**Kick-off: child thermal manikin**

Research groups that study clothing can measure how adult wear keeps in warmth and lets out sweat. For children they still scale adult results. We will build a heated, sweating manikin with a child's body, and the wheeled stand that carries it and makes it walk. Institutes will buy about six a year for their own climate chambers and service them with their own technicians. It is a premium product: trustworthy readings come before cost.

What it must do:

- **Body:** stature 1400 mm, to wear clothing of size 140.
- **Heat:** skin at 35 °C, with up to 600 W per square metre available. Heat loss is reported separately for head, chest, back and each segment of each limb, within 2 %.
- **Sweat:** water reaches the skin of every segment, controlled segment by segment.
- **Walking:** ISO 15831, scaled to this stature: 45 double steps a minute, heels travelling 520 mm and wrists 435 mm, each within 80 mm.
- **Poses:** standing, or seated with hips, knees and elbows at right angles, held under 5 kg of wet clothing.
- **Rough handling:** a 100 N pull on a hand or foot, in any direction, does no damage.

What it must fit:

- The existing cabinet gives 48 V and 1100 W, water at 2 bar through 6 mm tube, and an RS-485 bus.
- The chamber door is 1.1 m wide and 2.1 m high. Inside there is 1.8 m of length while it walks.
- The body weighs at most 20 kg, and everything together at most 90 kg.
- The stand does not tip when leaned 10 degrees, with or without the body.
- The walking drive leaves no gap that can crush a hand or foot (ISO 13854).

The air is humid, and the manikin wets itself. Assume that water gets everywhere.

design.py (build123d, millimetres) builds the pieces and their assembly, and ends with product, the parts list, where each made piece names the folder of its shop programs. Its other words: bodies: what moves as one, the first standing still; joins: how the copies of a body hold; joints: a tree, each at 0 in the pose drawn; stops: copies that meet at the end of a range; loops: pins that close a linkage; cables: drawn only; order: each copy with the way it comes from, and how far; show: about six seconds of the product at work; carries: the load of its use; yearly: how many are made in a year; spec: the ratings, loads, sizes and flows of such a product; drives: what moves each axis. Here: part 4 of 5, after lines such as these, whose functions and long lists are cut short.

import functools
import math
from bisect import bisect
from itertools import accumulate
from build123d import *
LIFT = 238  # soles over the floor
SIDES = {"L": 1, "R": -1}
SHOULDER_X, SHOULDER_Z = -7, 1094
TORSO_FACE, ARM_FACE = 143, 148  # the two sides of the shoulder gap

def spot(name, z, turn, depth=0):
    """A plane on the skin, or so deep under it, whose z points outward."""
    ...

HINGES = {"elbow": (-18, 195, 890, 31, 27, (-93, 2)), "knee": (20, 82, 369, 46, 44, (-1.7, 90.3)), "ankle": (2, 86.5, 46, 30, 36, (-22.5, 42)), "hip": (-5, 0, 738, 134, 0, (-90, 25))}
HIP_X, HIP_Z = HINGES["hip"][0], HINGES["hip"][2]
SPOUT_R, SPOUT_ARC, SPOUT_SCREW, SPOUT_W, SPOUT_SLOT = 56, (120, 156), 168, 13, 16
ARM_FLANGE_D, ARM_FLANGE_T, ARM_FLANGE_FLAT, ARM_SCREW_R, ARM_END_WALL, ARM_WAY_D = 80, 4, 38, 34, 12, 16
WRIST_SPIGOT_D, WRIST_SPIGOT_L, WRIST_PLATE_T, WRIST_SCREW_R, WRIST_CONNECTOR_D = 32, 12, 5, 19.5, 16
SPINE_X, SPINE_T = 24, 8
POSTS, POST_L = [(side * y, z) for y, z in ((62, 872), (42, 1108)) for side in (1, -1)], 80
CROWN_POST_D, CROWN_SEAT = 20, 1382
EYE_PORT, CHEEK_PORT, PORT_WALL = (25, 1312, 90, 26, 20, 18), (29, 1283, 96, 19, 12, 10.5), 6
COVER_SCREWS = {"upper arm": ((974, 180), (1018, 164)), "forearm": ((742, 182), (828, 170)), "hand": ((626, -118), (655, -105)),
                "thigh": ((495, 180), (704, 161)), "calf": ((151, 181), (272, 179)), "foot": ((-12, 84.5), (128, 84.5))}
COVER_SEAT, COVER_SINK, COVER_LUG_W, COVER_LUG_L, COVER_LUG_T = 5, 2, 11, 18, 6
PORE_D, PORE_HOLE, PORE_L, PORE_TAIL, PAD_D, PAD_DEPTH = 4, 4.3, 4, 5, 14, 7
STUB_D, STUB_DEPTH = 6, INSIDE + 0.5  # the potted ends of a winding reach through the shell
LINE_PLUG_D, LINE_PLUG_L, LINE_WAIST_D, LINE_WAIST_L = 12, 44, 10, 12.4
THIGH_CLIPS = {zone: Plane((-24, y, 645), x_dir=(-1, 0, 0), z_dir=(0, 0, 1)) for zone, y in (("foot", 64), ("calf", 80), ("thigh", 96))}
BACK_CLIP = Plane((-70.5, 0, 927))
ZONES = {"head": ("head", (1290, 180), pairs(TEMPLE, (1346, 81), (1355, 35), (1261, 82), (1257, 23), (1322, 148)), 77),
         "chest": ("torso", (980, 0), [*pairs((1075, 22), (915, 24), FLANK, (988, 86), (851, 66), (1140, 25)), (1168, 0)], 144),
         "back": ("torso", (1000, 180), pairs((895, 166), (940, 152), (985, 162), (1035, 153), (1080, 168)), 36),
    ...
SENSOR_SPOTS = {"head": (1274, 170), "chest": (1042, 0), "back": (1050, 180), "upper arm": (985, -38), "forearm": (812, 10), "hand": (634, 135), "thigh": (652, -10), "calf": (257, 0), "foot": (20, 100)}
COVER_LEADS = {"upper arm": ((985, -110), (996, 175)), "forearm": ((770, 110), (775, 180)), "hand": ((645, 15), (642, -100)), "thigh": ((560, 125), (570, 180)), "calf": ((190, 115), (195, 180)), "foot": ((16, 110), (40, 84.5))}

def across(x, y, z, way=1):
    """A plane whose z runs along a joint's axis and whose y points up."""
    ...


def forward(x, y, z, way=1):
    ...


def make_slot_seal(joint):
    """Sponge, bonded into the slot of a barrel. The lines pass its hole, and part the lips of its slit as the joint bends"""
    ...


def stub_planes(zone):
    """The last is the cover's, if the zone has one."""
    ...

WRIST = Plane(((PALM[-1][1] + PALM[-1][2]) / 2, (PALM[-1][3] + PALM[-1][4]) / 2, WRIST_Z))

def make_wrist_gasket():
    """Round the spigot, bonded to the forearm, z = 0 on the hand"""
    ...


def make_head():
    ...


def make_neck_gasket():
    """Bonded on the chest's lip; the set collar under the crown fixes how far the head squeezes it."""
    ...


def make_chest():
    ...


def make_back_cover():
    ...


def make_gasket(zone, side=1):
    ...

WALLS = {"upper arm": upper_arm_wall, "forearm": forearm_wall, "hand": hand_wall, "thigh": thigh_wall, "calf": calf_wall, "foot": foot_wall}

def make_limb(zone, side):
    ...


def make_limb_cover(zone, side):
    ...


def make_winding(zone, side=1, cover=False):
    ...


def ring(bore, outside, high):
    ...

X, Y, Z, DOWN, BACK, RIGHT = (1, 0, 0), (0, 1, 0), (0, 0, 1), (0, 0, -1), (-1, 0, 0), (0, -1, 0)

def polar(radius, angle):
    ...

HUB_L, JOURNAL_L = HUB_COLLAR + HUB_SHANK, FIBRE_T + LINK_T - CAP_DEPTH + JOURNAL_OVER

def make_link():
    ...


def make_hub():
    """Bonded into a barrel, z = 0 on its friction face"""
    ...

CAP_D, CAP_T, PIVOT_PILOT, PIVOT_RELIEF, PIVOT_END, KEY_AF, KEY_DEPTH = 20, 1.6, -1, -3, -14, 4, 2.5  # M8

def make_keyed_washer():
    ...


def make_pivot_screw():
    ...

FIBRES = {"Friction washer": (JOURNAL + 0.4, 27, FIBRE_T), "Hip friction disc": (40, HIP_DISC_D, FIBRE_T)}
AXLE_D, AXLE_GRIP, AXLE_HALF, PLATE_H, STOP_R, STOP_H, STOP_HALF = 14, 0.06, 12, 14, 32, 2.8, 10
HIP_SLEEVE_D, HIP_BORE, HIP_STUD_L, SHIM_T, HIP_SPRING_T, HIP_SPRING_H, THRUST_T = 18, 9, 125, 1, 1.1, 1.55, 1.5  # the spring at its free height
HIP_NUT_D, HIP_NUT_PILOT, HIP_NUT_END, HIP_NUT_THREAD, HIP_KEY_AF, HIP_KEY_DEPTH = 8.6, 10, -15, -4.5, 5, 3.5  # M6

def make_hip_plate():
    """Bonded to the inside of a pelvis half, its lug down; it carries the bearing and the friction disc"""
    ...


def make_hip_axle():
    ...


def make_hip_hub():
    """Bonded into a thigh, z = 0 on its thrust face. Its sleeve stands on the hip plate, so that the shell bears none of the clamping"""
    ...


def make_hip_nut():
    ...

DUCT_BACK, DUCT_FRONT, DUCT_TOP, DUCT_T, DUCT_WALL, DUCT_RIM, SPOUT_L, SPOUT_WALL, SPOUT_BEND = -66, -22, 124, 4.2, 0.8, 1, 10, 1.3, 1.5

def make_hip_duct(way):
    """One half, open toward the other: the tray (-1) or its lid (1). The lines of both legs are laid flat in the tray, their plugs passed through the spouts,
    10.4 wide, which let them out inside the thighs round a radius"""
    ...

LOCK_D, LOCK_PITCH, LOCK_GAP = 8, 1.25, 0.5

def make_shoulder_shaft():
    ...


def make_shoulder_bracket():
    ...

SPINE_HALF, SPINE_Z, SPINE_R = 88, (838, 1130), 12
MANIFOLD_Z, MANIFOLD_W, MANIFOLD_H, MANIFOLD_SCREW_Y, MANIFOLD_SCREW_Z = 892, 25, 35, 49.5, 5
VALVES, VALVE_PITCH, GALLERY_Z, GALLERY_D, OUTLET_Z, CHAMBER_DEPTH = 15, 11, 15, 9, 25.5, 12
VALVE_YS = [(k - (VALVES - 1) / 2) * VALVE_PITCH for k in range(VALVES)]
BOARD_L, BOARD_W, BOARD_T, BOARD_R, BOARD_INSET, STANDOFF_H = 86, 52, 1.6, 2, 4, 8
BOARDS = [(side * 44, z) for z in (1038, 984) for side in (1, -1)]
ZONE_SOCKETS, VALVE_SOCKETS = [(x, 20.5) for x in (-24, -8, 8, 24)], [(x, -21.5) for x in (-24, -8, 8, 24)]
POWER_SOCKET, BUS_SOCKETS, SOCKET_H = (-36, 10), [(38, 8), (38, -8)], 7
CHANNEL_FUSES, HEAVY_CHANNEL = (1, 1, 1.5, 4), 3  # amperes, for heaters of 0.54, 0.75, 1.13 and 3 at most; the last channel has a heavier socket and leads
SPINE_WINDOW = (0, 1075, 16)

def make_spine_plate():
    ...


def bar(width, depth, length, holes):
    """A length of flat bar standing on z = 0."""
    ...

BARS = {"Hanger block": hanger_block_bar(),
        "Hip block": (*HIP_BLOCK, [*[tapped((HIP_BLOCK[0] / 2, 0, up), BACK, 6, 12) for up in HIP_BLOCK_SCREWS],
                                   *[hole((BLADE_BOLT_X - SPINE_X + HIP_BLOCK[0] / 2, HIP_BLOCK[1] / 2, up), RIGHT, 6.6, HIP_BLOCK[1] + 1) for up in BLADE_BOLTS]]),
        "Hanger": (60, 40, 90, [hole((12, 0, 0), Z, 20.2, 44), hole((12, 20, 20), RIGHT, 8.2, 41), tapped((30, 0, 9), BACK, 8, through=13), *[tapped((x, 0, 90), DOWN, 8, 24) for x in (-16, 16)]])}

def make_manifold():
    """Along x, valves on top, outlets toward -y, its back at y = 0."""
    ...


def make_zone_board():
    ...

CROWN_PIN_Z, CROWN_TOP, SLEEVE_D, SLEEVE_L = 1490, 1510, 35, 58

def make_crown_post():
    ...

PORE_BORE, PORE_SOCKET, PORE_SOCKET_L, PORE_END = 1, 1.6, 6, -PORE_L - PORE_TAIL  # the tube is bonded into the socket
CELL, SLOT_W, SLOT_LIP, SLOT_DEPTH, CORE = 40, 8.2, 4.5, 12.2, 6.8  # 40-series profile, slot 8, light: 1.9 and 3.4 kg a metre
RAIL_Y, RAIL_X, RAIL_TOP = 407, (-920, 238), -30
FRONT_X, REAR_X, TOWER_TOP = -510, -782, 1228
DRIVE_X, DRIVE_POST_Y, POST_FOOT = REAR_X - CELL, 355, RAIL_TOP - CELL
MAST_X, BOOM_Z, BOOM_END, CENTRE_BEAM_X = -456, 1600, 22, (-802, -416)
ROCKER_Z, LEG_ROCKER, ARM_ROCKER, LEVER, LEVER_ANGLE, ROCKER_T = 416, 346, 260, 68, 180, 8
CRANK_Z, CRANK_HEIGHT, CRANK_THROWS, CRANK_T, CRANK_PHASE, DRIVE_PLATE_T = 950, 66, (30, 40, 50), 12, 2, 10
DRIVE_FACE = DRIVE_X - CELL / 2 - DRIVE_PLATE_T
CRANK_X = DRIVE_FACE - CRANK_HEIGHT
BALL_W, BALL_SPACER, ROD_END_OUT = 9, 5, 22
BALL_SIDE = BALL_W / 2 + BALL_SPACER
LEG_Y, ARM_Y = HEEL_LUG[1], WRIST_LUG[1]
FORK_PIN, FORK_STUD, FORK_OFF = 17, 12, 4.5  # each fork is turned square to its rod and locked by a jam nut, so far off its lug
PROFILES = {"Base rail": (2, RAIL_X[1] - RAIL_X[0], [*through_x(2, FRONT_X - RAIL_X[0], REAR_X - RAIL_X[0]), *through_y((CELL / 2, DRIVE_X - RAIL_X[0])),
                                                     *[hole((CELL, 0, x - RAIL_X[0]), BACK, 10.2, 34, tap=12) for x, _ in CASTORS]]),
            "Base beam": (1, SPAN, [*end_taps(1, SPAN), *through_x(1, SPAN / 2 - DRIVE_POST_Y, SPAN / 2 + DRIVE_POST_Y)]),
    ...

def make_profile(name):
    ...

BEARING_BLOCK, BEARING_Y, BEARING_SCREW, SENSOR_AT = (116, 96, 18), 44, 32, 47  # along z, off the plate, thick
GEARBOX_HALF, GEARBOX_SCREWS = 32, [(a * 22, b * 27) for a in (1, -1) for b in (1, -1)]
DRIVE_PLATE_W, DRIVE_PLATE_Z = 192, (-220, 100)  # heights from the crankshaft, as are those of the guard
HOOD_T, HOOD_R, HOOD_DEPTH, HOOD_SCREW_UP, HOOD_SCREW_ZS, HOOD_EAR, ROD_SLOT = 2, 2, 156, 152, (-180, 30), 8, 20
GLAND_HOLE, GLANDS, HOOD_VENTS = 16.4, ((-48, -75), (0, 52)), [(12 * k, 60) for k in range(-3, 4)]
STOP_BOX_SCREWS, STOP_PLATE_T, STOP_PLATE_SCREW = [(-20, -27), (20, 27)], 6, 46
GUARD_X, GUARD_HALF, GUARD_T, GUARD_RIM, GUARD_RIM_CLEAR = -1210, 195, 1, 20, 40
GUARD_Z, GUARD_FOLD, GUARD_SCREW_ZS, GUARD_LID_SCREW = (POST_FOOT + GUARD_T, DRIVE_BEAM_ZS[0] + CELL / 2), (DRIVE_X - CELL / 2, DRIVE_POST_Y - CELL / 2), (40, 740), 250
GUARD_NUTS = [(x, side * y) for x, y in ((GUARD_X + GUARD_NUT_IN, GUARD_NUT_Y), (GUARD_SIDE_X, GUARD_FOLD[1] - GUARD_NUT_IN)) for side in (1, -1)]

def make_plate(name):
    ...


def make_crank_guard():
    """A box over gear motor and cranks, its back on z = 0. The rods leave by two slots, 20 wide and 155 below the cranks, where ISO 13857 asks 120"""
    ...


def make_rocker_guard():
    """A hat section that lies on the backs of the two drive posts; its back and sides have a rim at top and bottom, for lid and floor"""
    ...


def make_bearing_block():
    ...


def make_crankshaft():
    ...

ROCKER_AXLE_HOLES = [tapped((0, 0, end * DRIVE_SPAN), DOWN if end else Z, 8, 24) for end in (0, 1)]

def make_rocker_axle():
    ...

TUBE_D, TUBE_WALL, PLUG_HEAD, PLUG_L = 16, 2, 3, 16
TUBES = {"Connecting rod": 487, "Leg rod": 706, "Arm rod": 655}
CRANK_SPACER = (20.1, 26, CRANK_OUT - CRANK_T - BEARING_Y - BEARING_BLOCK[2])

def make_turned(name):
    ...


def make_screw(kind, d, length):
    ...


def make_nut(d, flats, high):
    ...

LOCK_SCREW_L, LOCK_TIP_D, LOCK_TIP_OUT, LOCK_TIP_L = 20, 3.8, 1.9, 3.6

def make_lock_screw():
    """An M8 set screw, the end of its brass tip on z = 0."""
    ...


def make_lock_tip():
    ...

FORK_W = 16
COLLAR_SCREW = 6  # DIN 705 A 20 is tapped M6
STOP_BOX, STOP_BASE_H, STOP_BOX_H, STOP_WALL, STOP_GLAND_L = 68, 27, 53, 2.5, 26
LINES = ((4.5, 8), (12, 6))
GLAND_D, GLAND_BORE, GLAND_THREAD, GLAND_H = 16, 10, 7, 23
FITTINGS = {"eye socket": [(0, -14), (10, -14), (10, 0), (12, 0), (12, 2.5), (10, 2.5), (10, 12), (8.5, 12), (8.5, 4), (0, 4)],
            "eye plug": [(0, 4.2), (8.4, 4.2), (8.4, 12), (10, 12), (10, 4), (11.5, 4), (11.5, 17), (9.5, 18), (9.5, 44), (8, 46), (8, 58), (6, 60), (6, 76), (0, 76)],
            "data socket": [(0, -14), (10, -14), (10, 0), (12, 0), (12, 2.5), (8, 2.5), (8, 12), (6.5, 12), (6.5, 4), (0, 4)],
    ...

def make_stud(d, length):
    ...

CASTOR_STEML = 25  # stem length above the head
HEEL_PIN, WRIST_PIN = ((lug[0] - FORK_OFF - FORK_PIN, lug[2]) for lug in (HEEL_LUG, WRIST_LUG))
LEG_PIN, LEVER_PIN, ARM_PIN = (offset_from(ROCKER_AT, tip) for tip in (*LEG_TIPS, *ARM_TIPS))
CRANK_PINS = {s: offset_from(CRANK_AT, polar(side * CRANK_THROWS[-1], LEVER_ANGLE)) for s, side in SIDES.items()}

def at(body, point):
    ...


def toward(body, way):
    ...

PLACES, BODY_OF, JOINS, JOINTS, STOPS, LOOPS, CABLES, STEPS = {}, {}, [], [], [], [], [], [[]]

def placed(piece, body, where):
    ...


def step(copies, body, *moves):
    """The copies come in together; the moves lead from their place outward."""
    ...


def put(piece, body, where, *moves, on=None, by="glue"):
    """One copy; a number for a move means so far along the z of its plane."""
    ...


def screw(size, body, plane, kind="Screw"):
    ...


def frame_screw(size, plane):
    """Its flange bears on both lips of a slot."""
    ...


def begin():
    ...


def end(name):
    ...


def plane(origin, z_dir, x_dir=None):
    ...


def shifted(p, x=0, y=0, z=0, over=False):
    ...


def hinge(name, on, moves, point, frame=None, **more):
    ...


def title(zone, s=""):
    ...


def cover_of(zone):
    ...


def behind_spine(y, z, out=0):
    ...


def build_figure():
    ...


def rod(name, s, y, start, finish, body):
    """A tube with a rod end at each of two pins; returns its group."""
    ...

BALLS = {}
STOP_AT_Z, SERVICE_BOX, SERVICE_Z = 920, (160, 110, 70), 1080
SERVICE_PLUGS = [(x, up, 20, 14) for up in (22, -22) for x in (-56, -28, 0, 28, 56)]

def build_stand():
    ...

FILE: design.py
def pin_rod(ball, body, point, y, way):
    """The screw that holds a rod end's ball to a crank, with thread lock, or to a rocker, with a lock nut; way points from that toward the rod."""
    BODY_OF[ball] = body
    screw("M6x25" if body == "crank" else "M6x30", body, across(point[0], y + way * BALL_W / 2, point[1], way))
    if body != "crank":
        put("Lock nut M6", body, across(point[0], y - way * (BALL_SIDE + ROCKER_T), point[1], -way), 12)


def fit_rocker_guard():
    (low, top), away = GUARD_Z, (GUARD_X - DRIVE_X - CELL, 0, 0)
    begin()
    guard = put("Rocker guard", "frame", Location())
    for x, y in GUARD_NUTS:
        for z, way in ((top - GUARD_T, DOWN), (low + GUARD_T, Z)):
            put("Clinch nut M4", "frame", plane((x, y, z), way), 10, on=guard, by="press")
    put("Rocker guard floor", "frame", Plane((0, 0, POST_FOOT)), -20)
    for x, y in GUARD_NUTS:
        screw("M4x8", "frame", plane((x, y, POST_FOOT), DOWN))
    step([end("rocker guard")], "frame", away)
    for side in (1, -1):
        frame_screw("M8x12", Plane((DRIVE_X, side * GUARD_LID_SCREW, low)))
        for z in GUARD_SCREW_ZS:
            frame_screw("M8x12", forward(GUARD_FOLD[0] - GUARD_T, side * DRIVE_POST_Y, z, -1))
    put("Rocker guard lid", "frame", Pos(0, 0, top), away)
    for side in (1, -1):
        frame_screw("M8x12", Plane((DRIVE_X, side * GUARD_LID_SCREW, top + GUARD_T)))
    for x, y in GUARD_NUTS:
        screw("M4x8", "frame", Plane((x, y, top + GUARD_T)))


def build_all():
    figure, stand = build_figure(), build_stand()
    rods = []
    for s, side in SIDES.items():
        rocker = f"rocker {s}"
        flat = lambda body, point: (lambda p: (p[0], p[2] - LIFT))(at(body, (point[0], 0, point[1])))
        for name, y, (first, start), (second, finish) in (("Connecting rod", LEG_Y, ("crank", CRANK_PINS[s]), (rocker, LEVER_PIN)), ("Leg rod", LEG_Y, (rocker, LEG_PIN), (f"foot {s}", HEEL_PIN)),
                                                          ("Arm rod", ARM_Y, (rocker, ARM_PIN), (f"forearm {s}", WRIST_PIN))):
            body = f"{name.lower()} {s}"
            rods.append((name, s, side * y, first, start, second, finish, rod(name, s, side * y, flat(first, start), flat(second, finish), body)))
            hinge(body, first, body, (start[0], side * y, start[1]), first)  # both ends are balls that work in one plane
            LOOPS.append({"between": [body, second], "at": at(second, (finish[0], side * y, finish[1])), "axis": [0, 1, 0]})
    step([stand], "frame")
    step([figure], "frame", (0, 0, -50), (400, 0, 0))
    hanger_pin = across(0, CELL / 2, CROWN_PIN_Z)
    screw("M8x50", "frame", hanger_pin)
    put("Lock nut M8", "frame", shifted(hanger_pin, z=-CELL, over=True), 15)
    put("Set screw M8x8", "frame", forward(CROWN_POST_D / 2 + 8, 0, BOOM_Z - CELL - BARS["Hanger"][2] + 9), 12)  # takes up the play of the post
    for name, s, y, first, start, second, finish, group in rods:
        side = SIDES[s]
        ends = [(False, first, start, -side if name == "Leg rod" else side), (True, second, finish, -side)]
        step([group], "frame", *{"Connecting rod": [(-70, 0, 0)], "Leg rod": [(-40, 0, 0)], "Arm rod": [(-40, 0, 0), (0, side * 8, 0), (-890, 0, 0)]}[name])
        for far, body, point, way in ends[:2 if name == "Connecting rod" else 1]:
            put("Ball spacer", body, across(point[0], y - way * BALL_SIDE, point[1], way), (0, 0, 40) if name == "Arm rod" else (-40, 0, 0))
            pin_rod(BALLS[name, s, far], body, point, y, way)
        if name != "Connecting rod":
            BODY_OF[BALLS[name, s, True]] = second
            screw("M6x25", second, across(finish[0], y + side * FORK_W / 2, finish[1], side))
            put("Lock nut M6", second, across(finish[0], y - side * FORK_W / 2, finish[1], -side), 12)
    guard = plane((DRIVE_FACE + DRIVE_PLATE_T / 2 - HOOD_SCREW_UP, 0, CRANK_Z), X, Y)
    begin()
    put("Crank guard", "frame", guard)
    for y, z in GLANDS:
        put("Cable gland", "frame", shifted(guard, y, z, over=True), 10)
        put("Gland nut", "frame", shifted(guard, y, z, HOOD_T), 10)
    step([end("guard")], "frame", (-HOOD_DEPTH - 10, 0, 0))
    for side in (1, -1):
        for z in HOOD_SCREW_ZS:
            screw("M5x10", "frame", across(DRIVE_FACE + DRIVE_PLATE_T / 2, side * (DRIVE_PLATE_W / 2 + HOOD_T), CRANK_Z + z, side))
    fit_rocker_guard()
    for side, plug in ((1, ("Data plug", "Data boot")), (-1, ("Eye plug", "Plug boot"))):
        y, z, x = EYE_PORT[:3]
        step([placed(piece, "frame", forward(x, side * y, z)) for piece in plug], "frame", (20, 0, 0))
        y, z, x = CHEEK_PORT[:3]
        put("Cheek plug", "frame", forward(x, side * y, z), 20)
    for piece, x, z, on in (("Boom tie", -250, BOOM_Z, "Boom-1"), ("Boom tie", -370, BOOM_Z, "Boom-1"), ("Beam tie", -665, TOWER_TOP + CELL / 2, "Centre beam-1")):
        STEPS[-1].append({"put": [tie := placed(piece, "frame", forward(x, 0, z))], "in_place": "tied"})
        JOINS.append([tie, on, "tie"])


build_all()


# ---------------------------------------------------------------- leads and tubes
LEAD_D, HEAVY_LEAD_D, PIN_PITCH, TERMINAL_PITCH = 1.2, 1.4, 2.5, 3  # 0.25 mm2 in PTFE, for 3 A, behind fuses of 1.5 A at most; 0.5 mm2, for 7 A, behind those of 4 A
DUCT_LANE, TUBE_BEHIND = 6.7, 4.6  # each zone of the legs has a lane in the duct
HIP_SLACK, KNEE_SLACK = 12, 22  # the lines of a leg bow so far out past their connector, and so far ahead of the knee's axis
ZONE_PINS, VALVE_PINS = [k * PIN_PITCH for k in (-2, -1, 1)], (-1, 1)  # where each lead enters its plug: JST XH or Molex Nano-Fit with five pins, JST PH with two
HEATER_LEADS, VALVE_LEADS = ("white", "blue"), ("red", "black")  # plus and minus
ZONE_LEADS = (*HEATER_LEADS, "yellow")  # the third has three fine cores, for thermistor and sensing wire
ELBOW_MOUTH = (SPINE_X - MANIFOLD_W / 2 - 18, SPINE_HALF + 6, MANIFOLD_Z + GALLERY_Z)
TUBE, PORE_TUBE, GREY = (2, "#7fb2d9 plastic"), (1.6, "#7fb2d9 plastic"), "#8a8d86 plastic"
# The zones of each board, by its channels, and the order of their valves along the manifold.
CHANNELS = [[("hand", "L"), ("forearm", "L"), ("upper arm", "L"), ("head", "")], [("hand", "R"), ("forearm", "R"), ("upper arm", "R"), ("chest", "")],
            [("foot", "L"), ("back", ""), ("calf", "L"), ("thigh", "L")], [("foot", "R"), None, ("calf", "R"), ("thigh", "R")]]
LIMB_ZONES = ("hand", "forearm", "upper arm", "foot", "calf", "thigh")
VALVE_ORDER = [*[(zone, "R") for zone in LIMB_ZONES], ("chest", ""), ("back", ""), ("head", ""), *[(zone, "L") for zone in LIMB_ZONES[::-1]]]
PORE_RUN = {"head": 22, "chest": 13, "back": 20, "thigh": 22, "calf": 19}  # how deep under the skin the pore tubes follow it


def cable(kind, *stations):
    """A station is a body, a point and, where it is given, a direction; elsewhere the cable heads from one neighbour to the next."""
    points = [Vector(at(body, point)) for body, point, *_ in stations]
    through = []
    for k, (body, point, *way) in enumerate(stations):
        heading = Vector(toward(body, way[0])) if way else (points[k] - points[k - 1]).normalized() + (points[k + 1] - points[k]).normalized()
        through.append([body, at(body, point), [round(v, 3) for v in heading.normalized()]])
    CABLES.append({"d": kind[0], "finish": kind[1], "through": through})


def bundle(colours, *stations, heavy=False):
    """Leads side by side, which fan out at their ends. A list in a station's place gives each lead a station of its own."""
    for n, colour in enumerate(colours):
        own = [station[n] if isinstance(station, list) else station for station in stations]
        points, laid, beside = [Vector(point) for _, point, *_ in own], [], Vector(0, 1, 1)
        for k, (body, _, *way) in enumerate(own):
            heading = Vector(way[0] if way else points[k + 1] - points[k - 1]).normalized()
            beside = (beside - heading * beside.dot(heading)).normalized()
            pitch = 0 if isinstance(stations[k], list) else PIN_PITCH if k in (0, len(own) - 1) else HEAVY_LEAD_D if heavy else LEAD_D
            u, v = polar(pitch / 2 / math.sin(math.pi / len(colours)), 360 * n / len(colours))
            laid.append((body, points[k] + beside * u + heading.cross(beside) * v, *way))
        cable((HEAVY_LEAD_D if heavy and colour in HEATER_LEADS else LEAD_D, f"{colour} plastic"), *laid)


def on_frame(*points):
    return [("frame", p) for p in points]


def mirrored(stations, side):
    return [(body, *[(v[0], side * v[1], v[2]) for v in map(tuple, vectors)]) for body, *vectors in stations]


def socket(board, place, way=BACK):
    y, z = BOARDS[board]
    return "frame", tuple(behind_spine(y - place[0], z + place[1], STANDOFF_H + BOARD_T + SOCKET_H).origin), way


def socket_pins(board, place, pins, way=BACK):
    return [socket(board, (place[0] + pin, place[1]), way) for pin in pins]


def zone_body(zone, s):
    return {"hand": f"forearm {s}"}.get(zone, f"{zone} {s}") if s else "frame"


def skin_station(zone, s, z, turn, depth, way=None):
    p = spot(ZONES[zone][0], z, turn, depth)
    return mirrored([(zone_body(zone, s), p.origin, *([p.z_dir * way] if way else []))], SIDES.get(s, 1))[0]


def through_hinge(joint, upper, lower, dx, dy):
    x, y, z, _, barrel, _ = HINGES[joint]
    return [(upper, (x + dx - 2 * (joint == "elbow"), y + dy, z + barrel + 12), DOWN), (lower, (x + dx, y + dy, z - 4), DOWN)]


def arm_way(zone, s, water):
    """Through the hollow shoulder shaft, the elbow's barrel and the wrist."""
    k, upper, lower = ("upper arm", "forearm", "hand").index(zone), f"upper arm {s}", f"forearm {s}"
    dx, dz = polar(3.6, 120 * k + 60 * water)
    x, z = SHOULDER_X + dx, SHOULDER_Z + dz
    way = [("frame", (x - 22, 60 - dz, 1080 + dz / 2)), ("frame", (x, 84, z), Y), (upper, (x, ARM_FACE + ARM_END_WALL + 3, z), Y), (upper, (x, 179 + dz, 1075 + dz), DOWN)]
    dx, dy = 3.4 * water - 1.7, 3.4 * k - 5.1
    if k:
        way += [(upper, (-24 + dx, 188 + dy, 990)), *through_hinge("elbow", upper, lower, dx, dy), (lower, (-18 + dx, 205 + dy, 830))]
    if k > 1:
        way += [(lower, (-8 + dx, 216, 760))]
    return way if k else [*way, (upper, (-26 + dx, 184, 1022))]


def duct_way(zone, s, water):
    """Flat down the duct between the pelvis halves, the tube behind the three leads, and out of its spout into the thigh, where a loop leaves them slack for the hip."""
    lane = 2 * ("thigh", "calf", "foot").index(zone) + (s == "R")
    u, w = polar(SPOUT_R + 4 * water - 2, SPOUT_ARC[0] + lane * (SPOUT_ARC[1] - SPOUT_ARC[0]) / 5)

    def flat(behind):
        x, out = HIP_X + DUCT_FRONT - 2 - DUCT_LANE * lane - behind, HIP_X + u + (0 if water else HEAVY_LEAD_D - behind)
        return mirrored([("frame", (x + 2, 6, HIP_Z + DUCT_TOP + 20)), *[("frame", (x, 0, HIP_Z + up), DOWN) for up in (DUCT_TOP + 2, w + 45)], ("frame", (out, 0, HIP_Z + w + 7.5 - 1.5 * water), DOWN),
                         ("frame", (out, SPOUT_L, HIP_Z + w - 1.5 - 2.5 * water), Y)], SIDES[s])
    way = flat(TUBE_BEHIND) if water else [list(three) for three in zip(*(flat(k * HEAVY_LEAD_D) for k in range(3)))]
    x, y, _ = THIGH_CLIPS[zone].origin
    loop = [(HIP_X + u - 4, y - 8, HIP_Z + w - 6), (HIP_X + u - 8, y + HIP_SLACK, HIP_Z + w - 38), (x + 4 * water - 8, y + 3, 698)]
    return way + mirrored([(f"thigh {s}", point) for point in loop], SIDES[s])


def leg_way(zone, s, water):
    """From a connector in the thigh, in a bow that leaves slack for the knee, through the barrels of knee and ankle."""
    k, (thigh, calf, foot) = ("thigh", "calf", "foot").index(zone), (f"{link} {s}" for link in ("thigh", "calf", "foot"))
    dx, dy = 3.4 * water - 1.7, 3.4 * k - 5.1
    way = [(thigh, (0, 92, 596 - 6 * water))]
    if k:
        way = [(thigh, (HINGES["knee"][0] + KNEE_SLACK + dx, 80 + dy, 555)), *through_hinge("knee", thigh, calf, dx, dy), (calf, (2 + dx, 85 + dy, 290))]
    if k > 1:
        way += [(calf, (-4 + dx, 87, 170)), *through_hinge("ankle", calf, foot, dx, 0), (foot, (22 + dx, 86, 20 - 3 * water))]
    return mirrored(way, SIDES[s])


def at_wrist(s, water, inside):
    """Where a lead or tube of the hand meets the wrist connector, in the forearm or in the hand."""
    up = WRIST_SPIGOT_L + FITTINGS["wrist connector"][0 if inside else -1][1]
    return mirrored([(f"forearm {s}", WRIST.origin + (6 * water - 3, 0, up), DOWN)], SIDES[s])


def at_connector(zone, s, water, leaving):
    """The same at an in-line connector: the lines of a leg pass it downward, those of the back cover upward."""
    clipped, body, way = (THIGH_CLIPS[zone], f"thigh {s}", Vector(DOWN)) if s else (BACK_CLIP, "frame", Vector(Z))
    return mirrored([(body, clipped.origin + (4.5 * water - 2, 0, 0) + way * LINE_PLUG_L * (leaving - 0.5), way)], SIDES.get(s, 1))


def zone_runs(zone, s, water):
    """The way of a zone's leads or of its tube: one run, or one on each side of its connector."""
    y, (_, window_z, _) = 4 * water - 2, SPINE_WINDOW
    if zone in THIGH_CLIPS:
        return [duct_way(zone, s, water) + at_connector(zone, s, water, False), at_connector(zone, s, water, True) + leg_way(zone, s, water)]
    if zone == "back":
        return [on_frame((-36, 14 - 9 * y, 925 - 20 * water), (-54, 8 - 6 * y, 886)) + at_connector(zone, s, water, False), at_connector(zone, s, water, True) + on_frame((-64, 14 - 14 * water, 1000 - 18 * water))]
    if s:
        way = mirrored(arm_way(zone, s, water), SIDES[s])
        return [way + at_wrist(s, water, False), at_wrist(s, water, True)] if zone == "hand" else [way]
    return [{"head": on_frame((-34, y + 6, 1090), (-30, y + 4, 1170), (-32, y, 1225)),
             "chest": [("frame", (-16, y, 1062)), ("frame", (SPINE_X - 8, y, window_z), X), ("frame", (SPINE_X + SPINE_T + 2, y, window_z), X), ("frame", (47, y, 1060), DOWN)]}[zone]]


def wire_zone(board, channel, zone, s):
    _, (z, turn), pores, _ = ZONES[zone]
    valve_y, top = VALVE_YS[VALVE_ORDER.index((zone, s))], PAD_DEPTH + FITTINGS["splitter"][-1][1]
    _, (x, y, up), _ = socket(board, ZONE_SOCKETS[channel])
    falls, heavy = zone in THIGH_CLIPS, channel == HEAVY_CHANNEL
    leads = [socket_pins(board, ZONE_SOCKETS[channel], ZONE_PINS), *on_frame((x - 18, y, up + (-16 if falls or zone == "back" else 8)), *[(-32, 0.7 * y, 925)] * falls)]
    barb = ("frame", (SPINE_X - MANIFOLD_W - 6, valve_y, MANIFOLD_Z + OUTLET_Z), BACK)
    tube = [barb, *on_frame((-24, valve_y, 903) if falls else (-26, valve_y, 936), *[(-34, 0.8 * valve_y, 1010)] * (not falls))[:2 * (zone != "back")]]
    (*to_plug, lead_run), (*to_coupling, tube_run) = (zone_runs(zone, s, water) for water in (0, 1))
    if to_plug:
        bundle(ZONE_LEADS, *leads, *to_plug[0], heavy=heavy)
        cable(TUBE, *tube, *to_coupling[0])
        leads, tube = [], []
    stubs = [[mirrored([(zone_body(zone, s), p.from_local_coords((side * TERMINAL_PITCH / 2, 0, -STUB_DEPTH)), p.z_dir * (-1 if k == 1 else 1))], SIDES.get(s, 1))[0] for side in (1, -1)]
             for k, p in enumerate(stub_planes(zone))]
    bundle(ZONE_LEADS, *leads, *lead_run, [*stubs[0], skin_station(zone, s, *SENSOR_SPOTS[zone], -PORE_END, 1)], heavy=heavy)
    cable(TUBE, *tube, *tube_run, *{"chest": on_frame((43, 3, 996))}.get(zone, []), skin_station(zone, s, z, turn, top, 1))
    if zone in COVER_LEADS:
        bundle(HEATER_LEADS, *stubs[1:], heavy=heavy)
    _, (x, y, up), _ = socket(board, VALVE_SOCKETS[channel])
    bundle(VALVE_LEADS, ("frame", (SPINE_X - MANIFOLD_W / 2 - 3, valve_y, MANIFOLD_Z + MANIFOLD_H + 24), BACK), ("frame", (-10, (valve_y + y) / 2, (950 + up) / 2)),
           socket_pins(board, VALVE_SOCKETS[channel], VALVE_PINS, X))
    for pore_z, pore_turn in pores:
        swing = (pore_turn - turn + 180) % 360 - 180
        count = round(max(abs(swing) / (15 if zone == "chest" else 45), abs(pore_z - z) / (40 if zone == "chest" else 90), 2)) if zone in PORE_RUN else 1
        run = [skin_station(zone, s, z + (pore_z - z) * k / count, turn + swing * k / count, PORE_RUN[zone]) for k in range(1, count)]
        if zone == "chest" and abs(pore_turn) > 45 and pore_z < MANIFOLD_Z:
            run = [skin_station(zone, s, up, math.copysign(round_by, swing), deep) for up, round_by, deep in ((935, 16, 13), (892, 38, 8), (876, 54, 8), (pore_z + 6, abs(swing) - 5, 13))]
        if zone == "foot" and not pore_turn:
            run = mirrored([(zone_body(zone, s), (*COVER_SCREWS[zone][1], COVER_SEAT + COVER_LUG_T + 6), X)], SIDES[s])
        start, (body, tail, outward) = skin_station(zone, s, z, turn, top, -1), skin_station(zone, s, pore_z, pore_turn, PORE_L + PORE_TAIL, 1)
        cable(PORE_TUBE, start, *run, (body, tail, Vector(outward) + (Vector(tail) - Vector([start, *run][-1][1])).normalized() / 2))


def service_plug(k, bend):
    along, beside, _, tall = SERVICE_PLUGS[k]
    end = Vector(DRIVE_X - CELL / 2 - SERVICE_BOX[2] - tall, beside - DRIVE_POST_Y, SERVICE_Z + along)
    return [("frame", end + bend), ("frame", end, X)]


def wire_all():
    for board, zones in enumerate(CHANNELS):
        for channel, zone in enumerate(zones):
            if zone:
                wire_zone(board, channel, *zone)
    (eye_y, eye_z, eye_x, *_), (cheek_y, cheek_z, cheek_x, *_) = EYE_PORT, CHEEK_PORT
    eye = lambda side, dy=0, dz=0: ("frame", (eye_x - 14, side * eye_y + dy, eye_z + dz), BACK)
    for board in range(len(BOARDS)):
        dy, dz = polar(3, 90 * board)
        _, (x, y, z), _ = plug = socket(board, POWER_SOCKET, X)
        cable((4, "red plastic"), eye(-1, dy, dz), *on_frame((30 + dz, dy - 20, 1275 + dz), (dz - 10, dy - 22, 1205), (dz - 36, dy - 16, 1130), (dz - 44, (y - 16) / 2, (z + 1100) / 2), (x - 26, y, z + 10)), plug)
    _, (x, y, z), _ = plug = socket(0, BUS_SOCKETS[0], X)
    cable((4, GREY), eye(1), *on_frame((30, 20, 1275), (-10, 22, 1205), (-36, 16, 1130), (x - 28, y + 4, z + 22)), plug)
    for a, b in ((0, 2), (2, 3), (3, 1)):
        out, plug = socket(a, BUS_SOCKETS[1]), socket(b, BUS_SOCKETS[0], X)
        cable((3, GREY), out, ("frame", (Vector(out[1]) + Vector(plug[1])) / 2 - (20, 0, 0)), plug)
    for side in (1, -1):
        cable((6, TUBE[1]), *mirrored([("frame", (cheek_x - 18, cheek_y, cheek_z), BACK), *on_frame((36, 28, 1252), (4, 28, 1200), (-30, 28, 1145), (-56, 28, 1060), (-52, 72, 960), (-34, 90, 918)), ("frame", ELBOW_MOUTH, X)], side))
        for k, (start, loop) in enumerate((((eye_x + 98, eye_y, eye_z), [(249, 1362), (205, 1445)]), ((cheek_x + 50, cheek_y, cheek_z), [(208, 1274), (240, 1304), (233, 1364), (187, 1450)]))):
            y, d = side * LINES[k][0], LINES[k][1]
            cable((d, GREY), ("frame", (start[0], side * start[1], start[2]), X),
                  *on_frame(*[(x, side * (start[1] + 5 * k), z) for x, z in loop], (133 - 14 * k, side * (16 + 10 * k), 1520), (48, y, BOOM_Z + 42), (-24, y, BOOM_Z + 56)),
                  *[("frame", (x, y, BOOM_Z + CELL + d / 2 + up), BACK) for x, up in ((-110, 0.5), (-375, 0.5), (MAST_X + 42, 4.5), (MAST_X - 40, 4.5))],
                  ("frame", (MAST_X - 78, y, BOOM_Z), DOWN), ("frame", (MAST_X - 78, y, TOWER_TOP + 120), DOWN),
                  *[("frame", (x, y, TOWER_TOP + CELL + d / 2 + 0.5), BACK) for x in (MAST_X - 150, REAR_X + 60)], ("frame", (DRIVE_X - 60 + y, y - 170, TOWER_TOP + 60)), *service_plug((4 if side > 0 else 9) - k, (-50 - 14 * k, 12, 56)))
    back = DRIVE_FACE + DRIVE_PLATE_T / 2 - HOOD_SCREW_UP
    motor, sensor = (Vector(back, y, CRANK_Z + z) for y, z in GLANDS)
    gland = lambda spot: [("frame", spot + (x, 0, 0), BACK) for x in (GLAND_THREAD + 1, -GLAND_H - 1)]
    cable((8, "black rubber"), ("frame", (CRANK_X - 35, -38, motor.Z - 114), RIGHT), ("frame", (CRANK_X - 35, -57, motor.Z - 106)), ("frame", (CRANK_X - 36, -65, motor.Z - 87), Z),
          ("frame", (CRANK_X - 46, -49, motor.Z - 27), Z), ("frame", (CRANK_X - 54, motor.Y, motor.Z - 8)), *gland(motor),
          *on_frame(motor + (-56, -36, 30), motor + (-36, -180, 160)), *service_plug(2, (-62, 22, -14)))
    cable((4.5, "black rubber"), ("frame", (CRANK_X, BEARING_Y + BEARING_BLOCK[2] - 28, CRANK_Z + SENSOR_AT), RIGHT), ("frame", (CRANK_X - 26, 8, sensor.Z)),
          *gland(sensor), ("frame", sensor + (-46, -40, 14)), *service_plug(1, (-40, 30, -8)))
    stop = Vector(REAR_X - STOP_BOX / 2 - STOP_GLAND_L, -RAIL_Y - CELL / 2 - STOP_PLATE_T - STOP_BASE_H / 2, STOP_AT_Z)
    cable((6, "black rubber"), ("frame", stop, BACK), *on_frame(stop + (-56, 20, 14)), *service_plug(5, (-40, -40, -24)))


wire_all()

# ---------------------------------------------------------------- the pieces
SKIN, ANODISED, STEEL = "#e2bf94 paint", "anodised aluminium", "stainless steel"
ALUMINIUM, STAINLESS = "aluminium 6061-T6", "stainless steel 303"


def made(folder, material, finish, *threads, **more):
    return {"folder": folder.lower().replace(" ", "_"), "material": material, "finish": finish, **({"threads": list(threads)} if threads else {}), **more}


def bought(name, material, finish, grams, *threads):
    return {"bought": name, "material": material, "finish": finish, "grams": grams, **({"threads": list(threads)} if threads else {})}


def thread(male, d, start, finish, pitch=None):
    ends = [(0, 0, v) if isinstance(v, (int, float)) else v for v in (start, finish)]
    return {"male": male, "d": d, "pitch": pitch or {3: 0.5, 4: 0.7, 5: 0.8, 6: 1, 8: 1.25, 10: 1.5, 12: 1.75}[d], "from": list(ends[0]), "to": list(ends[1])}


# Grams of each zone's windings, at 1.9 g/cm3, and the share of its cover in skin, watts and volts
WINDINGS = {"head": (190, 0), "chest": (389, 0), "back": (94, 0), "upper arm": (88, 0.07), "forearm": (74, 0.1), "hand": (53, 0.05), "thigh": (308, 0.09), "calf": (138, 0.08), "foot": (67, 0.17)}


def winding_entry(zone, cover=False):
    grams, share = WINDINGS[zone]
    share = share if cover else 1 - share
    rating = f"{share * ZONES[zone][3]:.0f} W, in series with its shell's" if cover else f"48 V {share * ZONES[zone][3]:.0f} W, with 60 C thermal cut-out"
    return bought(f"heater winding {rating}: resistance wire and nickel sensing wire stitched on glass knit, with copper mesh, bonded in heat-conducting epoxy resin", "epoxy resin", SKIN, round(share * grams))


def sponge(what, grams, finish="#c9a67c rubber"):
    return bought(f"closed-cell silicone sponge {what}", "foam", finish, grams)


STRIP, SHOULDER_BEARING_NAME = "strip 1.5 thick, self-adhesive, cut to length", "flanged ball bearing F6804-2RS, 20 x 32 x 7, flange 35 x 1.5, stainless"
SCREWS = {"M3x6": "ISO4762", "M4x8": "ISO7380", "M4x30": "ISO4762", "M5x10": "ISO7380", "M5x16": "ISO4762", "M6x12": "ISO7380", "M6x16": "ISO4762", "M6x20": "ISO4762",
          "M6x25": "ISO7380", "M6x30": "ISO7380", "M6x35": "ISO4762", "M6x55": "ISO4762", "M8x16": "ISO4762", "M8x20": "ISO4762", "M8x50": "ISO4762"}
GEARMOTOR, CASTOR, ROD_END = "worm gear motor 48 V 200 W, 30:1, 25 N m at 50 rpm, hollow shaft 20", "swivel castor, stem or bolt hole 100 x 32, M12 x 25, brake, 80 kg", "rod end M6, male, right-hand, bore 6, 6 kN"
# Power and data can't be swapped: neither plug enters the other's socket.
EYE_PLUG, DATA_PLUG = "circular cable plug M20 x 1, 8 contacts, 10 A", "circular cable plug M16 x 1, 4 contacts, shielded"
STOP_STATION = "emergency stop button in a box 68 x 68 with M20 gland, latching, 2 NC"
LOCK_SCREW = "set screw with brass tip M8 x 20, socket 4, with a nylon patch"
PIECES = {
    **{name: made(name, "PA12", SKIN) for name in ("Head", "Chest", "Back cover", *[title(zone, s) for s in SIDES for zone in (*WALLS, *map(cover_of, WALLS))])},
    **{title(zone + " winding", s): winding_entry(zone) for zone in ZONES for s in (SIDES if zone in WALLS else [""])},
    **{title(cover_of(zone) + " winding", s): winding_entry(zone, True) for zone in WALLS for s in SIDES},
    **{title(cover_of(zone) + " gasket", s): sponge(STRIP, 1) for zone in WALLS for s in SIDES},
    **{title(joint + " seal"): sponge("pad, self-adhesive, with a slit", 1, "dark grey rubber") for joint in ("elbow", "knee", "ankle")},
    "Link": made("Link", ALUMINIUM, SKIN),
    "Hub": made("Hub", STAINLESS, STEEL, thread(False, 8, JOURNAL_L, -HUB_L)),
    "Keyed washer": made("Keyed washer", "stainless steel 304", STEEL),
    "Pivot screw": made("Pivot screw", STAINLESS, SKIN, thread(True, 8, PIVOT_END, PIVOT_RELIEF)),
    **{name: made(name, "phenolic laminate", "#6b4423 plastic") for name in FIBRES},
    "Hip plate": made("Hip plate", STAINLESS, STEEL),
    "Hip axle": {**made("Hip axle", "stainless steel 304", STEEL, thread(False, 6, -AXLE_HALF, AXLE_HALF)), "set": True},
    "Hip hub": made("Hip hub", STAINLESS, STEEL),
    "Hip nut": made("Hip nut", STAINLESS, SKIN, thread(False, 6, HIP_NUT_END, HIP_NUT_THREAD)),
    **{name: made(name, "PA12", "black plastic") for name in ("Hip duct", "Hip duct lid")},
    "Hip blade": made("Hip blade", "stainless steel 304", STEEL),
    "Shoulder shaft": made("Shoulder shaft", STAINLESS, STEEL),
    "Crown post": made("Crown post", STAINLESS, STEEL),
    "Crown sleeve": made("Crown sleeve", ALUMINIUM, SKIN),
    "Pore insert": made("Pore insert", STAINLESS, "blackened steel"),
    "Manifold": made("Manifold", "stainless steel 316", STEEL),
    "Zone board": made("Zone board", "FR4", "green"),
    **{name: made(name, ALUMINIUM, ANODISED) for name in ("Shoulder bracket", "Spine plate", *BARS, "Leg rocker", "Arm rocker", "Crank", "Drive plate", "Stop plate", "Panel tab", "Bearing block", "Rocker hub", "Rod plug", "Crank spacer")},
    **{name: made(name, "aluminium 6063-T6", ANODISED) for name in (*PROFILES, *TUBES)},
    **{name: made(name, ALUMINIUM, "black anodised aluminium") for name in ("Rod tip", "Rod slider")},
    **{name: made(name, "aluminium 5052-H32", "black paint") for name in ("Crank guard", "Rocker guard", "Rocker guard lid", "Rocker guard floor")},
    "Guard panel": made("Guard panel", "ABS", "black plastic"),
    "Crankshaft": made("Crankshaft", STAINLESS, STEEL), "Rocker axle": made("Rocker axle", STAINLESS, STEEL),
    **{f"Screw {size}": {"bought": f"{kind} {size}", "finish": STEEL} for size, kind in SCREWS.items()},
    **{f"Set screw {size}": {"bought": f"ISO4026 {size}", "finish": STEEL} for size in ("M5x6", "M6x6", "M8x8")},
    **{f"Flange screw M8x{length}": bought(f"flanged button head screw ISO 7380-2 M8 x {length}, A2", "stainless steel", STEEL, round(4.5 + 0.34 * length), thread(True, 8, -length, min(28 - length, 0))) for length in (12, 50, 60, 100)},

    "Screw M3x8": bought("sealing button head screw M3 x 8, ISO 7380 with a silicone O-ring under its head, A2", "stainless steel", STEEL, 0.6, thread(True, 3, -8, 0)),
    "Lock screw": bought(LOCK_SCREW, "steel, 45H", "blackened steel", 5.4, thread(True, LOCK_D, LOCK_TIP_OUT, LOCK_SCREW_L)), "Lock screw tip": bought(LOCK_SCREW, "brass", "brass", 0.35),
    "Hip stud": {"bought": f"ROD M6x{HIP_STUD_L}", "finish": STEEL}, "Clinch nut M4": {"bought": "CLINCH M4"},
    "Sensor nut": {"bought": "ISO4035 M8x1", "finish": STEEL},
    "Lock nut M6": {"bought": "ISO7040 M6", "finish": STEEL}, "Lock nut M8": {"bought": "ISO7040 M8", "finish": STEEL}, "Jam nut M6": {"bought": "ISO4035 M6", "finish": STEEL},
    "Insert M3": {"bought": "INSERT M3x4"}, "Insert M5": {"bought": "INSERT M5x6"}, "Insert M6": {"bought": "INSERT M6x8"},
    "Shoulder stop pin": bought("hardened dowel pin 6 m6 x 24, steel, ISO 8734", "hardened steel, 60 HRC", "ground steel", 5.3),
    "Crank pin": bought("slotted spring pin ISO 8752 5 x 40, heavy duty, 17.54 kN", "spring steel", "oiled spring steel", 3.7),
    "Post pin": bought("slotted spring pin ISO 8752 6 x 40, heavy duty, stainless", "stainless spring steel 301", STEEL, 5.3),
    "Bearing inner ring": {"bought": "BEARING 6004"}, "Bearing outer ring": {"bought": "BEARING 6004"},
    "Link washer": bought("large washer ISO 7093 M5, 5.3 x 15 x 1.2, black", "stainless steel", "blackened steel", 1.4),
    "Pivot bush": bought("flanged plain bush 12 x 14 x 3, flange 20, plastic", "PA6", "grey plastic", 0.4),
    "Hip bearing inner ring": {"bought": "BEARING 6001"}, "Hip bearing outer ring": {"bought": "BEARING 6001"},
    "Shoulder bearing inner ring": bought(SHOULDER_BEARING_NAME, "bearing steel", STEEL, 7), "Shoulder bearing outer ring": bought(SHOULDER_BEARING_NAME, "bearing steel", STEEL, 13),
    "Circlip": {**bought("external circlip DIN 471, 20 x 1.2, stainless", "stainless spring steel 301", STEEL, 1.3), "flexible": True},
    "Wave washer": {**bought("wave spring washer 12 x 18 x 0.2, for 12 mm shaft, 25 N, stainless", "stainless spring steel 301", STEEL, 0.22), "flexible": True},
    "Bearing shim": bought("shim ring 12 x 18 x 0.5, stainless, DIN 988", "stainless steel", STEEL, 0.55),
    "Thrust washer": bought("thrust washer 12 x 24 x 1.5, self-lubricating plastic", "POM", "grey plastic", 0.7),
    "Rocker bush": bought("flanged plain bush 20 x 23 x 16.5, flange 30, plastic", "PA6", "grey plastic", 3),
    "Disc spring": bought("disc spring DIN 2093 A, 16 x 8.2 x 0.9, 1010 N, stainless", "stainless spring steel 301", STEEL, 1),
    "Hip spring": bought("disc spring DIN 2093 A, 20 x 10.2 x 1.1, 1520 N, stainless", "stainless spring steel 301", STEEL, 2),
    "Hip shim": bought("shim ring 14 x 20 x 1, stainless, DIN 988", "stainless steel", STEEL, 1.3),
    "Board standoff": bought("male-female hexagon standoff M3 x 8 + 6, 5.5 across flats, brass", "brass", "brass", 1.78, thread(True, 3, -0.75, -6), thread(False, 3, STANDOFF_H, STANDOFF_H - 6)),
    "Cover post": bought("male-female hexagon standoff M5 x 80 + 14, 8 across flats, stainless", "stainless steel", STEEL, 35, thread(True, 5, -1.2, -14), thread(False, 5, POST_L, POST_L - 10)),
    "Valve": bought("cartridge solenoid valve 2/2 for water, M6 with O-ring, normally closed, 12 V 0.7 W", "stainless steel", STEEL, 12, thread(True, 6, -6, 0)),
    "Barb": bought("barbed fitting M3 with gasket and clamping sleeve, for 2 mm tube", "stainless steel", STEEL, 0.9, thread(True, 3, -4, 0)),
    "Water elbow": bought("low swivel elbow M10 x 1 with O-ring, push-in, for 6 mm tube", "brass", "nickel", 14, thread(True, 10, -7, 0, 1)),
    "Splitter": bought("multiport micro splitter with restrictors, for 1.6 mm tube", "PC", "white plastic", 1),
    "Skin sensor": bought("NTC thermistor probe 10 kohm, 0.1 K, flush, 4 x 9", "PC", SKIN, 0.3),
    "Wrist connector": bought("hybrid push-pull connector pair, IP67, 16 mm, 5 contacts of 3 A and a water coupling for 2 mm tube", "PBT-GF30", "black plastic", 12),
    "Line connector": bought("hybrid in-line push-pull connector pair, IP67, keyed, 12 x 44, 5 contacts of 6 A and a water coupling for 2 mm tube", "PBT-GF30", "black plastic", 9),
    "Back gasket": sponge(STRIP, 2), "Neck gasket": sponge("ring 1.5 thick, self-adhesive", 1, "#6b5a45 rubber"), "Wrist gasket": sponge("ring 1.5 thick, self-adhesive", 0.5),
    "Port plug": bought("silicone plug for a 6 mm hole", "silicone", "#e2bf94 rubber", 0.3),
    "Data socket": bought("circular panel socket M16 x 1, 4 pins, fixing thread M20 x 1 with flats", "zinc alloy, nickel plated", "nickel", 20, thread(True, 20, -14, 0, 1), thread(True, 16, 2.5, 12, 1)),
    "Data plug": bought(DATA_PLUG, "zinc alloy, nickel plated", "nickel", 46, thread(False, 16, 4, 12, 1)), "Data boot": bought(DATA_PLUG, "PVC", "black plastic", 3),
    "Eye socket": bought("circular panel socket M20 x 1 with flats, 8 pins, 10 A", "zinc alloy, nickel plated", "nickel", 22, thread(True, 20, -14, 0, 1), thread(True, 20, 2.5, 12, 1)),
    "Eye nut": bought("panel nut M20 x 1", "brass", "nickel", 3, thread(False, 20, 0, 3, 1)),
    "Eye plug": bought(EYE_PLUG, "zinc alloy, nickel plated", "nickel", 48, thread(False, 20, 4, 12, 1)), "Plug boot": bought(EYE_PLUG, "PVC", "black plastic", 3),
    "Cheek socket": bought("bulkhead water coupling M12 x 1 for 6 mm tube", "brass", "#3b3560 paint", 18, thread(True, 12, -12, 0, 1), thread(False, 12, 7, 18, 1)),
    "Cheek nut": bought("panel nut M12 x 1", "brass", "nickel", 2, thread(False, 12, 0, 3, 1)),
    "Cheek plug": bought("water coupling plug M12 x 1 for 6 mm tube", "brass", "nickel", 20, thread(True, 12, 7, 18, 1)),
    "Fork": bought("clevis with M6 stud, gap 9, bore 6", "stainless steel", STEEL, 21, thread(True, 6, -FORK_STUD, 0)),
    "Rod end": bought(ROD_END, "zinc steel", "zinc steel", 13.6, thread(True, 6, -36, -14)), "Rod end ball": bought(ROD_END, "bearing steel", "chrome", 5.4),
    "Ball spacer": bought("spacer sleeve 6.2 x 9 x 5", "stainless steel", STEEL, 1.3), "Panel spacer": bought("spacer sleeve 6.4 x 12 x 17", "aluminium", ANODISED, 3.7),
    **{f"Slot nut M{d}": bought(f"T-slot nut for profile, slot 8, M{d}, steel", "mild steel", "zinc steel", 13, thread(False, d, 1.2, -6.4)) for d in (6, 8)},
    "Gusset": bought("die-cast corner bracket 48 x 48 for 40 profile", "aluminium A380", "aluminium", 60),
    "End cap": bought("end cap for 40 x 40 profile", "PA6", "black plastic", 7), "Wide end cap": bought("end cap for 40 x 80 profile", "PA6", "black plastic", 14),
    "Set collar": bought("set collar DIN 705, 20 x 32 x 14", "stainless steel", STEEL, 52, thread(False, COLLAR_SCREW, (0, 16, 7), (0, 10, 7))),
    "Key": bought("parallel key DIN 6885 A 6 x 6 x 40", "steel C45", "steel", 11),
    "Gearmotor": bought(GEARMOTOR, "aluminium A380", "dark grey paint", 3900, *[thread(False, 6, (up, -CRANK_HEIGHT, side), (up, 14 - CRANK_HEIGHT, side)) for side, up in GEARBOX_SCREWS]),
    "Gearmotor output": bought(GEARMOTOR, "steel C45", "steel", 400),
    "Step sensor": bought("inductive proximity switch M8 x 1, 2 mm on all metals, 12 V", "stainless steel", STEEL, 9, thread(True, 8, -26, 1.5, 1)),
    "Stop station": bought(STOP_STATION, "ABS", "grey plastic", 80), "Stop lid": bought(STOP_STATION, "ABS", "yellow plastic", 40), "Stop button": bought(STOP_STATION, "PA6", "red plastic", 28),
    "Cable gland": bought("nylon gland M16 x 1.5 that grips a cable of 4.5 to 10 mm", "PA6", "light grey plastic", 6.4, thread(True, GLAND_D, -GLAND_THREAD, 0, 1.5)),
    "Gland nut": bought("nylon locknut for a gland, M16 x 1.5", "PA6", "light grey plastic", 1.3, thread(False, GLAND_D, 0, 5, 1.5)),
    "Boom tie": bought("nylon cable tie, 4.8 wide and 300 long", "PA6", "black plastic", 2), "Beam tie": bought("nylon cable tie, 4.8 wide and 200 long", "PA6", "black plastic", 1.4),
    "Service box": bought("connector box IP65, 160 x 110 x 70, with panel sockets and water bulkheads", "ABS", "light grey plastic", 650),
    "Castor head": bought(CASTOR, "zinc steel", "zinc steel", 82, thread(True, 12, 0, CASTOR_STEML)), "Castor fork": bought(CASTOR, "zinc steel", "zinc steel", 218),
    "Castor wheel": bought(CASTOR, "rubber", "dark grey rubber", 230)}


def copies(piece, shape):
    return [place * shape for place in PLACES[piece]]


if __name__ == "__main__":
    assembly = Compound(children=[
        *copies("Head", make_head()),  # Head
        *copies("Chest", make_chest()),  # Chest
        *copies("Back cover", make_back_cover()),  # Back cover
        *copies("Back gasket", make_gasket("back")),  # Back gasket
        *copies("Neck gasket", make_neck_gasket()),  # Neck gasket
        *copies("Wrist gasket", make_wrist_gasket()),  # Wrist gasket
        *copies("Elbow seal", make_slot_seal("elbow")),  # Elbow seal
        *copies("Knee seal", make_slot_seal("knee")),  # Knee seal
        *copies("Ankle seal", make_slot_seal("ankle")),  # Ankle seal
        *copies("Upper arm L", make_limb("upper arm", 1)),  # Upper arm L
        *copies("Upper arm cover L", make_limb_cover("upper arm", 1)),  # Upper arm cover L
        *copies("Upper arm cover gasket L", make_gasket("upper arm", 1)),  # Upper arm cover gasket L
        *copies("Upper arm winding L", make_winding("upper arm", 1)),  # Upper arm winding L
        *copies("Upper arm cover winding L", make_winding("upper arm", 1, True)),  # Upper arm cover winding L
        *copies("Upper arm R", make_limb("upper arm", -1)),  # Upper arm R
        *copies("Upper arm cover R", make_limb_cover("upper arm", -1)),  # Upper arm cover R
        *copies("Upper arm cover gasket R", make_gasket("upper arm", -1)),  # Upper arm cover gasket R
        *copies("Upper arm winding R", make_winding("upper arm", -1)),  # Upper arm winding R
        *copies("Upper arm cover winding R", make_winding("upper arm", -1, True)),  # Upper arm cover winding R
        *copies("Forearm L", make_limb("forearm", 1)),  # Forearm L
        *copies("Forearm cover L", make_limb_cover("forearm", 1)),  # Forearm cover L
        *copies("Forearm cover gasket L", make_gasket("forearm", 1)),  # Forearm cover gasket L
        *copies("Forearm winding L", make_winding("forearm", 1)),  # Forearm winding L
        *copies("Forearm cover winding L", make_winding("forearm", 1, True)),  # Forearm cover winding L
        *copies("Forearm R", make_limb("forearm", -1)),  # Forearm R
        *copies("Forearm cover R", make_limb_cover("forearm", -1)),  # Forearm cover R
        *copies("Forearm cover gasket R", make_gasket("forearm", -1)),  # Forearm cover gasket R
        *copies("Forearm winding R", make_winding("forearm", -1)),  # Forearm winding R
        *copies("Forearm cover winding R", make_winding("forearm", -1, True)),  # Forearm cover winding R
        *copies("Hand L", make_limb("hand", 1)),  # Hand L
        *copies("Hand cover L", make_limb_cover("hand", 1)),  # Hand cover L
        *copies("Hand cover gasket L", make_gasket("hand", 1)),  # Hand cover gasket L
        *copies("Hand winding L", make_winding("hand", 1)),  # Hand winding L
        *copies("Hand cover winding L", make_winding("hand", 1, True)),  # Hand cover winding L
        *copies("Hand R", make_limb("hand", -1)),  # Hand R
        *copies("Hand cover R", make_limb_cover("hand", -1)),  # Hand cover R
        *copies("Hand cover gasket R", make_gasket("hand", -1)),  # Hand cover gasket R
        *copies("Hand winding R", make_winding("hand", -1)),  # Hand winding R
        *copies("Hand cover winding R", make_winding("hand", -1, True)),  # Hand cover winding R
        *copies("Thigh L", make_limb("thigh", 1)),  # Thigh L
        *copies("Thigh cover L", make_limb_cover("thigh", 1)),  # Thigh cover L
        *copies("Thigh cover gasket L", make_gasket("thigh", 1)),  # Thigh cover gasket L
        *copies("Thigh winding L", make_winding("thigh", 1)),  # Thigh winding L
        *copies("Thigh cover winding L", make_winding("thigh", 1, True)),  # Thigh cover winding L
        *copies("Thigh R", make_limb("thigh", -1)),  # Thigh R
        *copies("Thigh cover R", make_limb_cover("thigh", -1)),  # Thigh cover R
        *copies("Thigh cover gasket R", make_gasket("thigh", -1)),  # Thigh cover gasket R
        *copies("Thigh winding R", make_winding("thigh", -1)),  # Thigh winding R
        *copies("Thigh cover winding R", make_winding("thigh", -1, True)),  # Thigh cover winding R
        *copies("Calf L", make_limb("calf", 1)),  # Calf L
        *copies("Calf cover L", make_limb_cover("calf", 1)),  # Calf cover L
        *copies("Calf cover gasket L", make_gasket("calf", 1)),  # Calf cover gasket L
        *copies("Calf winding L", make_winding("calf", 1)),  # Calf winding L
        *copies("Calf cover winding L", make_winding("calf", 1, True)),  # Calf cover winding L
        *copies("Calf R", make_limb("calf", -1)),  # Calf R
        *copies("Calf cover R", make_limb_cover("calf", -1)),  # Calf cover R
        *copies("Calf cover gasket R", make_gasket("calf", -1)),  # Calf cover gasket R
        *copies("Calf winding R", make_winding("calf", -1)),  # Calf winding R
        *copies("Calf cover winding R", make_winding("calf", -1, True)),  # Calf cover winding R
        *copies("Foot L", make_limb("foot", 1)),  # Foot L
        *copies("Sole L", make_limb_cover("foot", 1)),  # Sole L
        *copies("Sole gasket L", make_gasket("foot", 1)),  # Sole gasket L
        *copies("Foot winding L", make_winding("foot", 1)),  # Foot winding L
        *copies("Sole winding L", make_winding("foot", 1, True)),  # Sole winding L
        *copies("Foot R", make_limb("foot", -1)),  # Foot R
        *copies("Sole R", make_limb_cover("foot", -1)),  # Sole R
        *copies("Sole gasket R", make_gasket("foot", -1)),  # Sole gasket R
        *copies("Foot winding R", make_winding("foot", -1)),  # Foot winding R
        *copies("Sole winding R", make_winding("foot", -1, True)),  # Sole winding R
        *copies("Head winding", make_winding("head")),  # Head winding
        *copies("Chest winding", make_winding("chest")),  # Chest winding
        *copies("Back winding", make_winding("back")),  # Back winding
        *copies("Link", make_link()),  # Link
        *copies("Hub", make_hub()),  # Hub
        *copies("Keyed washer", make_keyed_washer()),  # Keyed washer
        *copies("Pivot screw", make_pivot_screw()),  # Pivot screw
        *copies("Hip plate", make_hip_plate()),  # Hip plate
        *copies("Hip axle", make_hip_axle()),  # Hip axle
        *copies("Hip hub", make_hip_hub()),  # Hip hub
        *copies("Hip nut", make_hip_nut()),  # Hip nut
        *copies("Hip duct", make_hip_duct(-1)),  # Hip duct
        *copies("Hip duct lid", make_hip_duct(1)),  # Hip duct lid
        *copies("Shoulder shaft", make_shoulder_shaft()),  # Shoulder shaft
        *copies("Shoulder bracket", make_shoulder_bracket()),  # Shoulder bracket
        *copies("Spine plate", make_spine_plate()),  # Spine plate
        *copies("Manifold", make_manifold()),  # Manifold
        *copies("Zone board", make_zone_board()),  # Zone board
        *copies("Crown post", make_crown_post()),  # Crown post
        *copies("Bearing block", make_bearing_block()),  # Bearing block
        *copies("Crankshaft", make_crankshaft()),  # Crankshaft
        *copies("Rocker axle", make_rocker_axle()),  # Rocker axle
        *copies("Crank guard", make_crank_guard()),  # Crank guard
        *copies("Rocker guard", make_rocker_guard()),  # Rocker guard
        *copies("Friction washer", ring(*FIBRES["Friction washer"])),  # Friction washer
        *copies("Hip friction disc", ring(*FIBRES["Hip friction disc"])),  # Hip friction disc
        *copies("Hanger block", bar(*BARS["Hanger block"])),  # Hanger block
        *copies("Hip block", bar(*BARS["Hip block"])),  # Hip block
        *copies("Hanger", bar(*BARS["Hanger"])),  # Hanger
        *copies("Crown sleeve", make_turned("Crown sleeve")),  # Crown sleeve
        *copies("Pore insert", make_turned("Pore insert")),  # Pore insert
        *copies("Rocker hub", make_turned("Rocker hub")),  # Rocker hub
        *copies("Rod plug", make_turned("Rod plug")),  # Rod plug
        *copies("Rod slider", make_turned("Rod slider")),  # Rod slider
        *copies("Rod tip", make_turned("Rod tip")),  # Rod tip
        *copies("Crank spacer", ring(*CRANK_SPACER)),  # Crank spacer
        *copies("Hip blade", make_plate("Hip blade")),  # Hip blade
        *copies("Leg rocker", make_plate("Leg rocker")),  # Leg rocker
        *copies("Arm rocker", make_plate("Arm rocker")),  # Arm rocker
        *copies("Crank", make_plate("Crank")),  # Crank
        *copies("Drive plate", make_plate("Drive plate")),  # Drive plate
        *copies("Stop plate", make_plate("Stop plate")),  # Stop plate
        *copies("Rocker guard lid", make_plate("Rocker guard lid")),  # Rocker guard lid
        *copies("Rocker guard floor", make_plate("Rocker guard floor")),  # Rocker guard floor
        *copies("Panel tab", make_plate("Panel tab")),  # Panel tab
        *copies("Guard panel", make_plate("Guard panel")),  # Guard panel
        *copies("Base rail", make_profile("Base rail")),  # Base rail
        *copies("Base beam", make_profile("Base beam")),  # Base beam
        *copies("Upright", make_profile("Upright")),  # Upright
        *copies("Drive post", make_profile("Drive post")),  # Drive post
        *copies("Top beam", make_profile("Top beam")),  # Top beam
        *copies("Drive beam", make_profile("Drive beam")),  # Drive beam
        *copies("Side beam", make_profile("Side beam")),  # Side beam
        *copies("Centre beam", make_profile("Centre beam")),  # Centre beam
        *copies("Mast", make_profile("Mast")),  # Mast
        *copies("Boom", make_profile("Boom")),  # Boom
        *copies("Brace", make_profile("Brace")),  # Brace
        *copies("Connecting rod", ring(TUBE_D - 2 * TUBE_WALL, TUBE_D, TUBES["Connecting rod"])),  # Connecting rod
        *copies("Leg rod", ring(TUBE_D - 2 * TUBE_WALL, TUBE_D, TUBES["Leg rod"])),  # Leg rod
        *copies("Arm rod", ring(TUBE_D - 2 * TUBE_WALL, TUBE_D, TUBES["Arm rod"])),  # Arm rod
        *copies("Screw M3x6", make_screw("ISO4762", 3, 6)),  # Screw M3x6
        *copies("Screw M3x8", make_screw("ISO7380", 3, 8)),  # Screw M3x8
        *copies("Screw M4x8", make_screw("ISO7380", 4, 8)),  # Screw M4x8
        *copies("Screw M4x30", make_screw("ISO4762", 4, 30)),  # Screw M4x30
        *copies("Screw M5x10", make_screw("ISO7380", 5, 10)),  # Screw M5x10
        *copies("Screw M5x16", make_screw("ISO4762", 5, 16)),  # Screw M5x16
        *copies("Screw M6x12", make_screw("ISO7380", 6, 12)),  # Screw M6x12
        *copies("Screw M6x16", make_screw("ISO4762", 6, 16)),  # Screw M6x16
        *copies("Screw M6x20", make_screw("ISO4762", 6, 20)),  # Screw M6x20
        *copies("Screw M6x25", make_screw("ISO7380", 6, 25)),  # Screw M6x25
        *copies("Screw M6x30", make_screw("ISO7380", 6, 30)),  # Screw M6x30
        *copies("Screw M6x35", make_screw("ISO4762", 6, 35)),  # Screw M6x35
        *copies("Screw M6x55", make_screw("ISO4762", 6, 55)),  # Screw M6x55
        *copies("Screw M8x16", make_screw("ISO4762", 8, 16)),  # Screw M8x16
        *copies("Screw M8x20", make_screw("ISO4762", 8, 20)),  # Screw M8x20
        *copies("Screw M8x50", make_screw("ISO4762", 8, 50)),  # Screw M8x50
        *copies("Flange screw M8x12", make_screw("ISO7380-2", 8, 12)),  # Flange screw M8x12
        *copies("Flange screw M8x50", make_screw("ISO7380-2", 8, 50)),  # Flange screw M8x50
        *copies("Flange screw M8x60", make_screw("ISO7380-2", 8, 60)),  # Flange screw M8x60
        *copies("Flange screw M8x100", make_screw("ISO7380-2", 8, 100)),  # Flange screw M8x100
        *copies("Lock screw", make_lock_screw()),  # Lock screw
        *copies("Lock screw tip", make_lock_tip()),  # Lock screw tip
        *copies("Set screw M8x8", make_screw("ISO4026", 8, 8)),  # Set screw M8x8
        *copies("Sensor nut", make_nut(8, 13, 4)),  # Sensor nut
        *copies("Hip stud", make_stud(6, HIP_STUD_L)),  # Hip stud
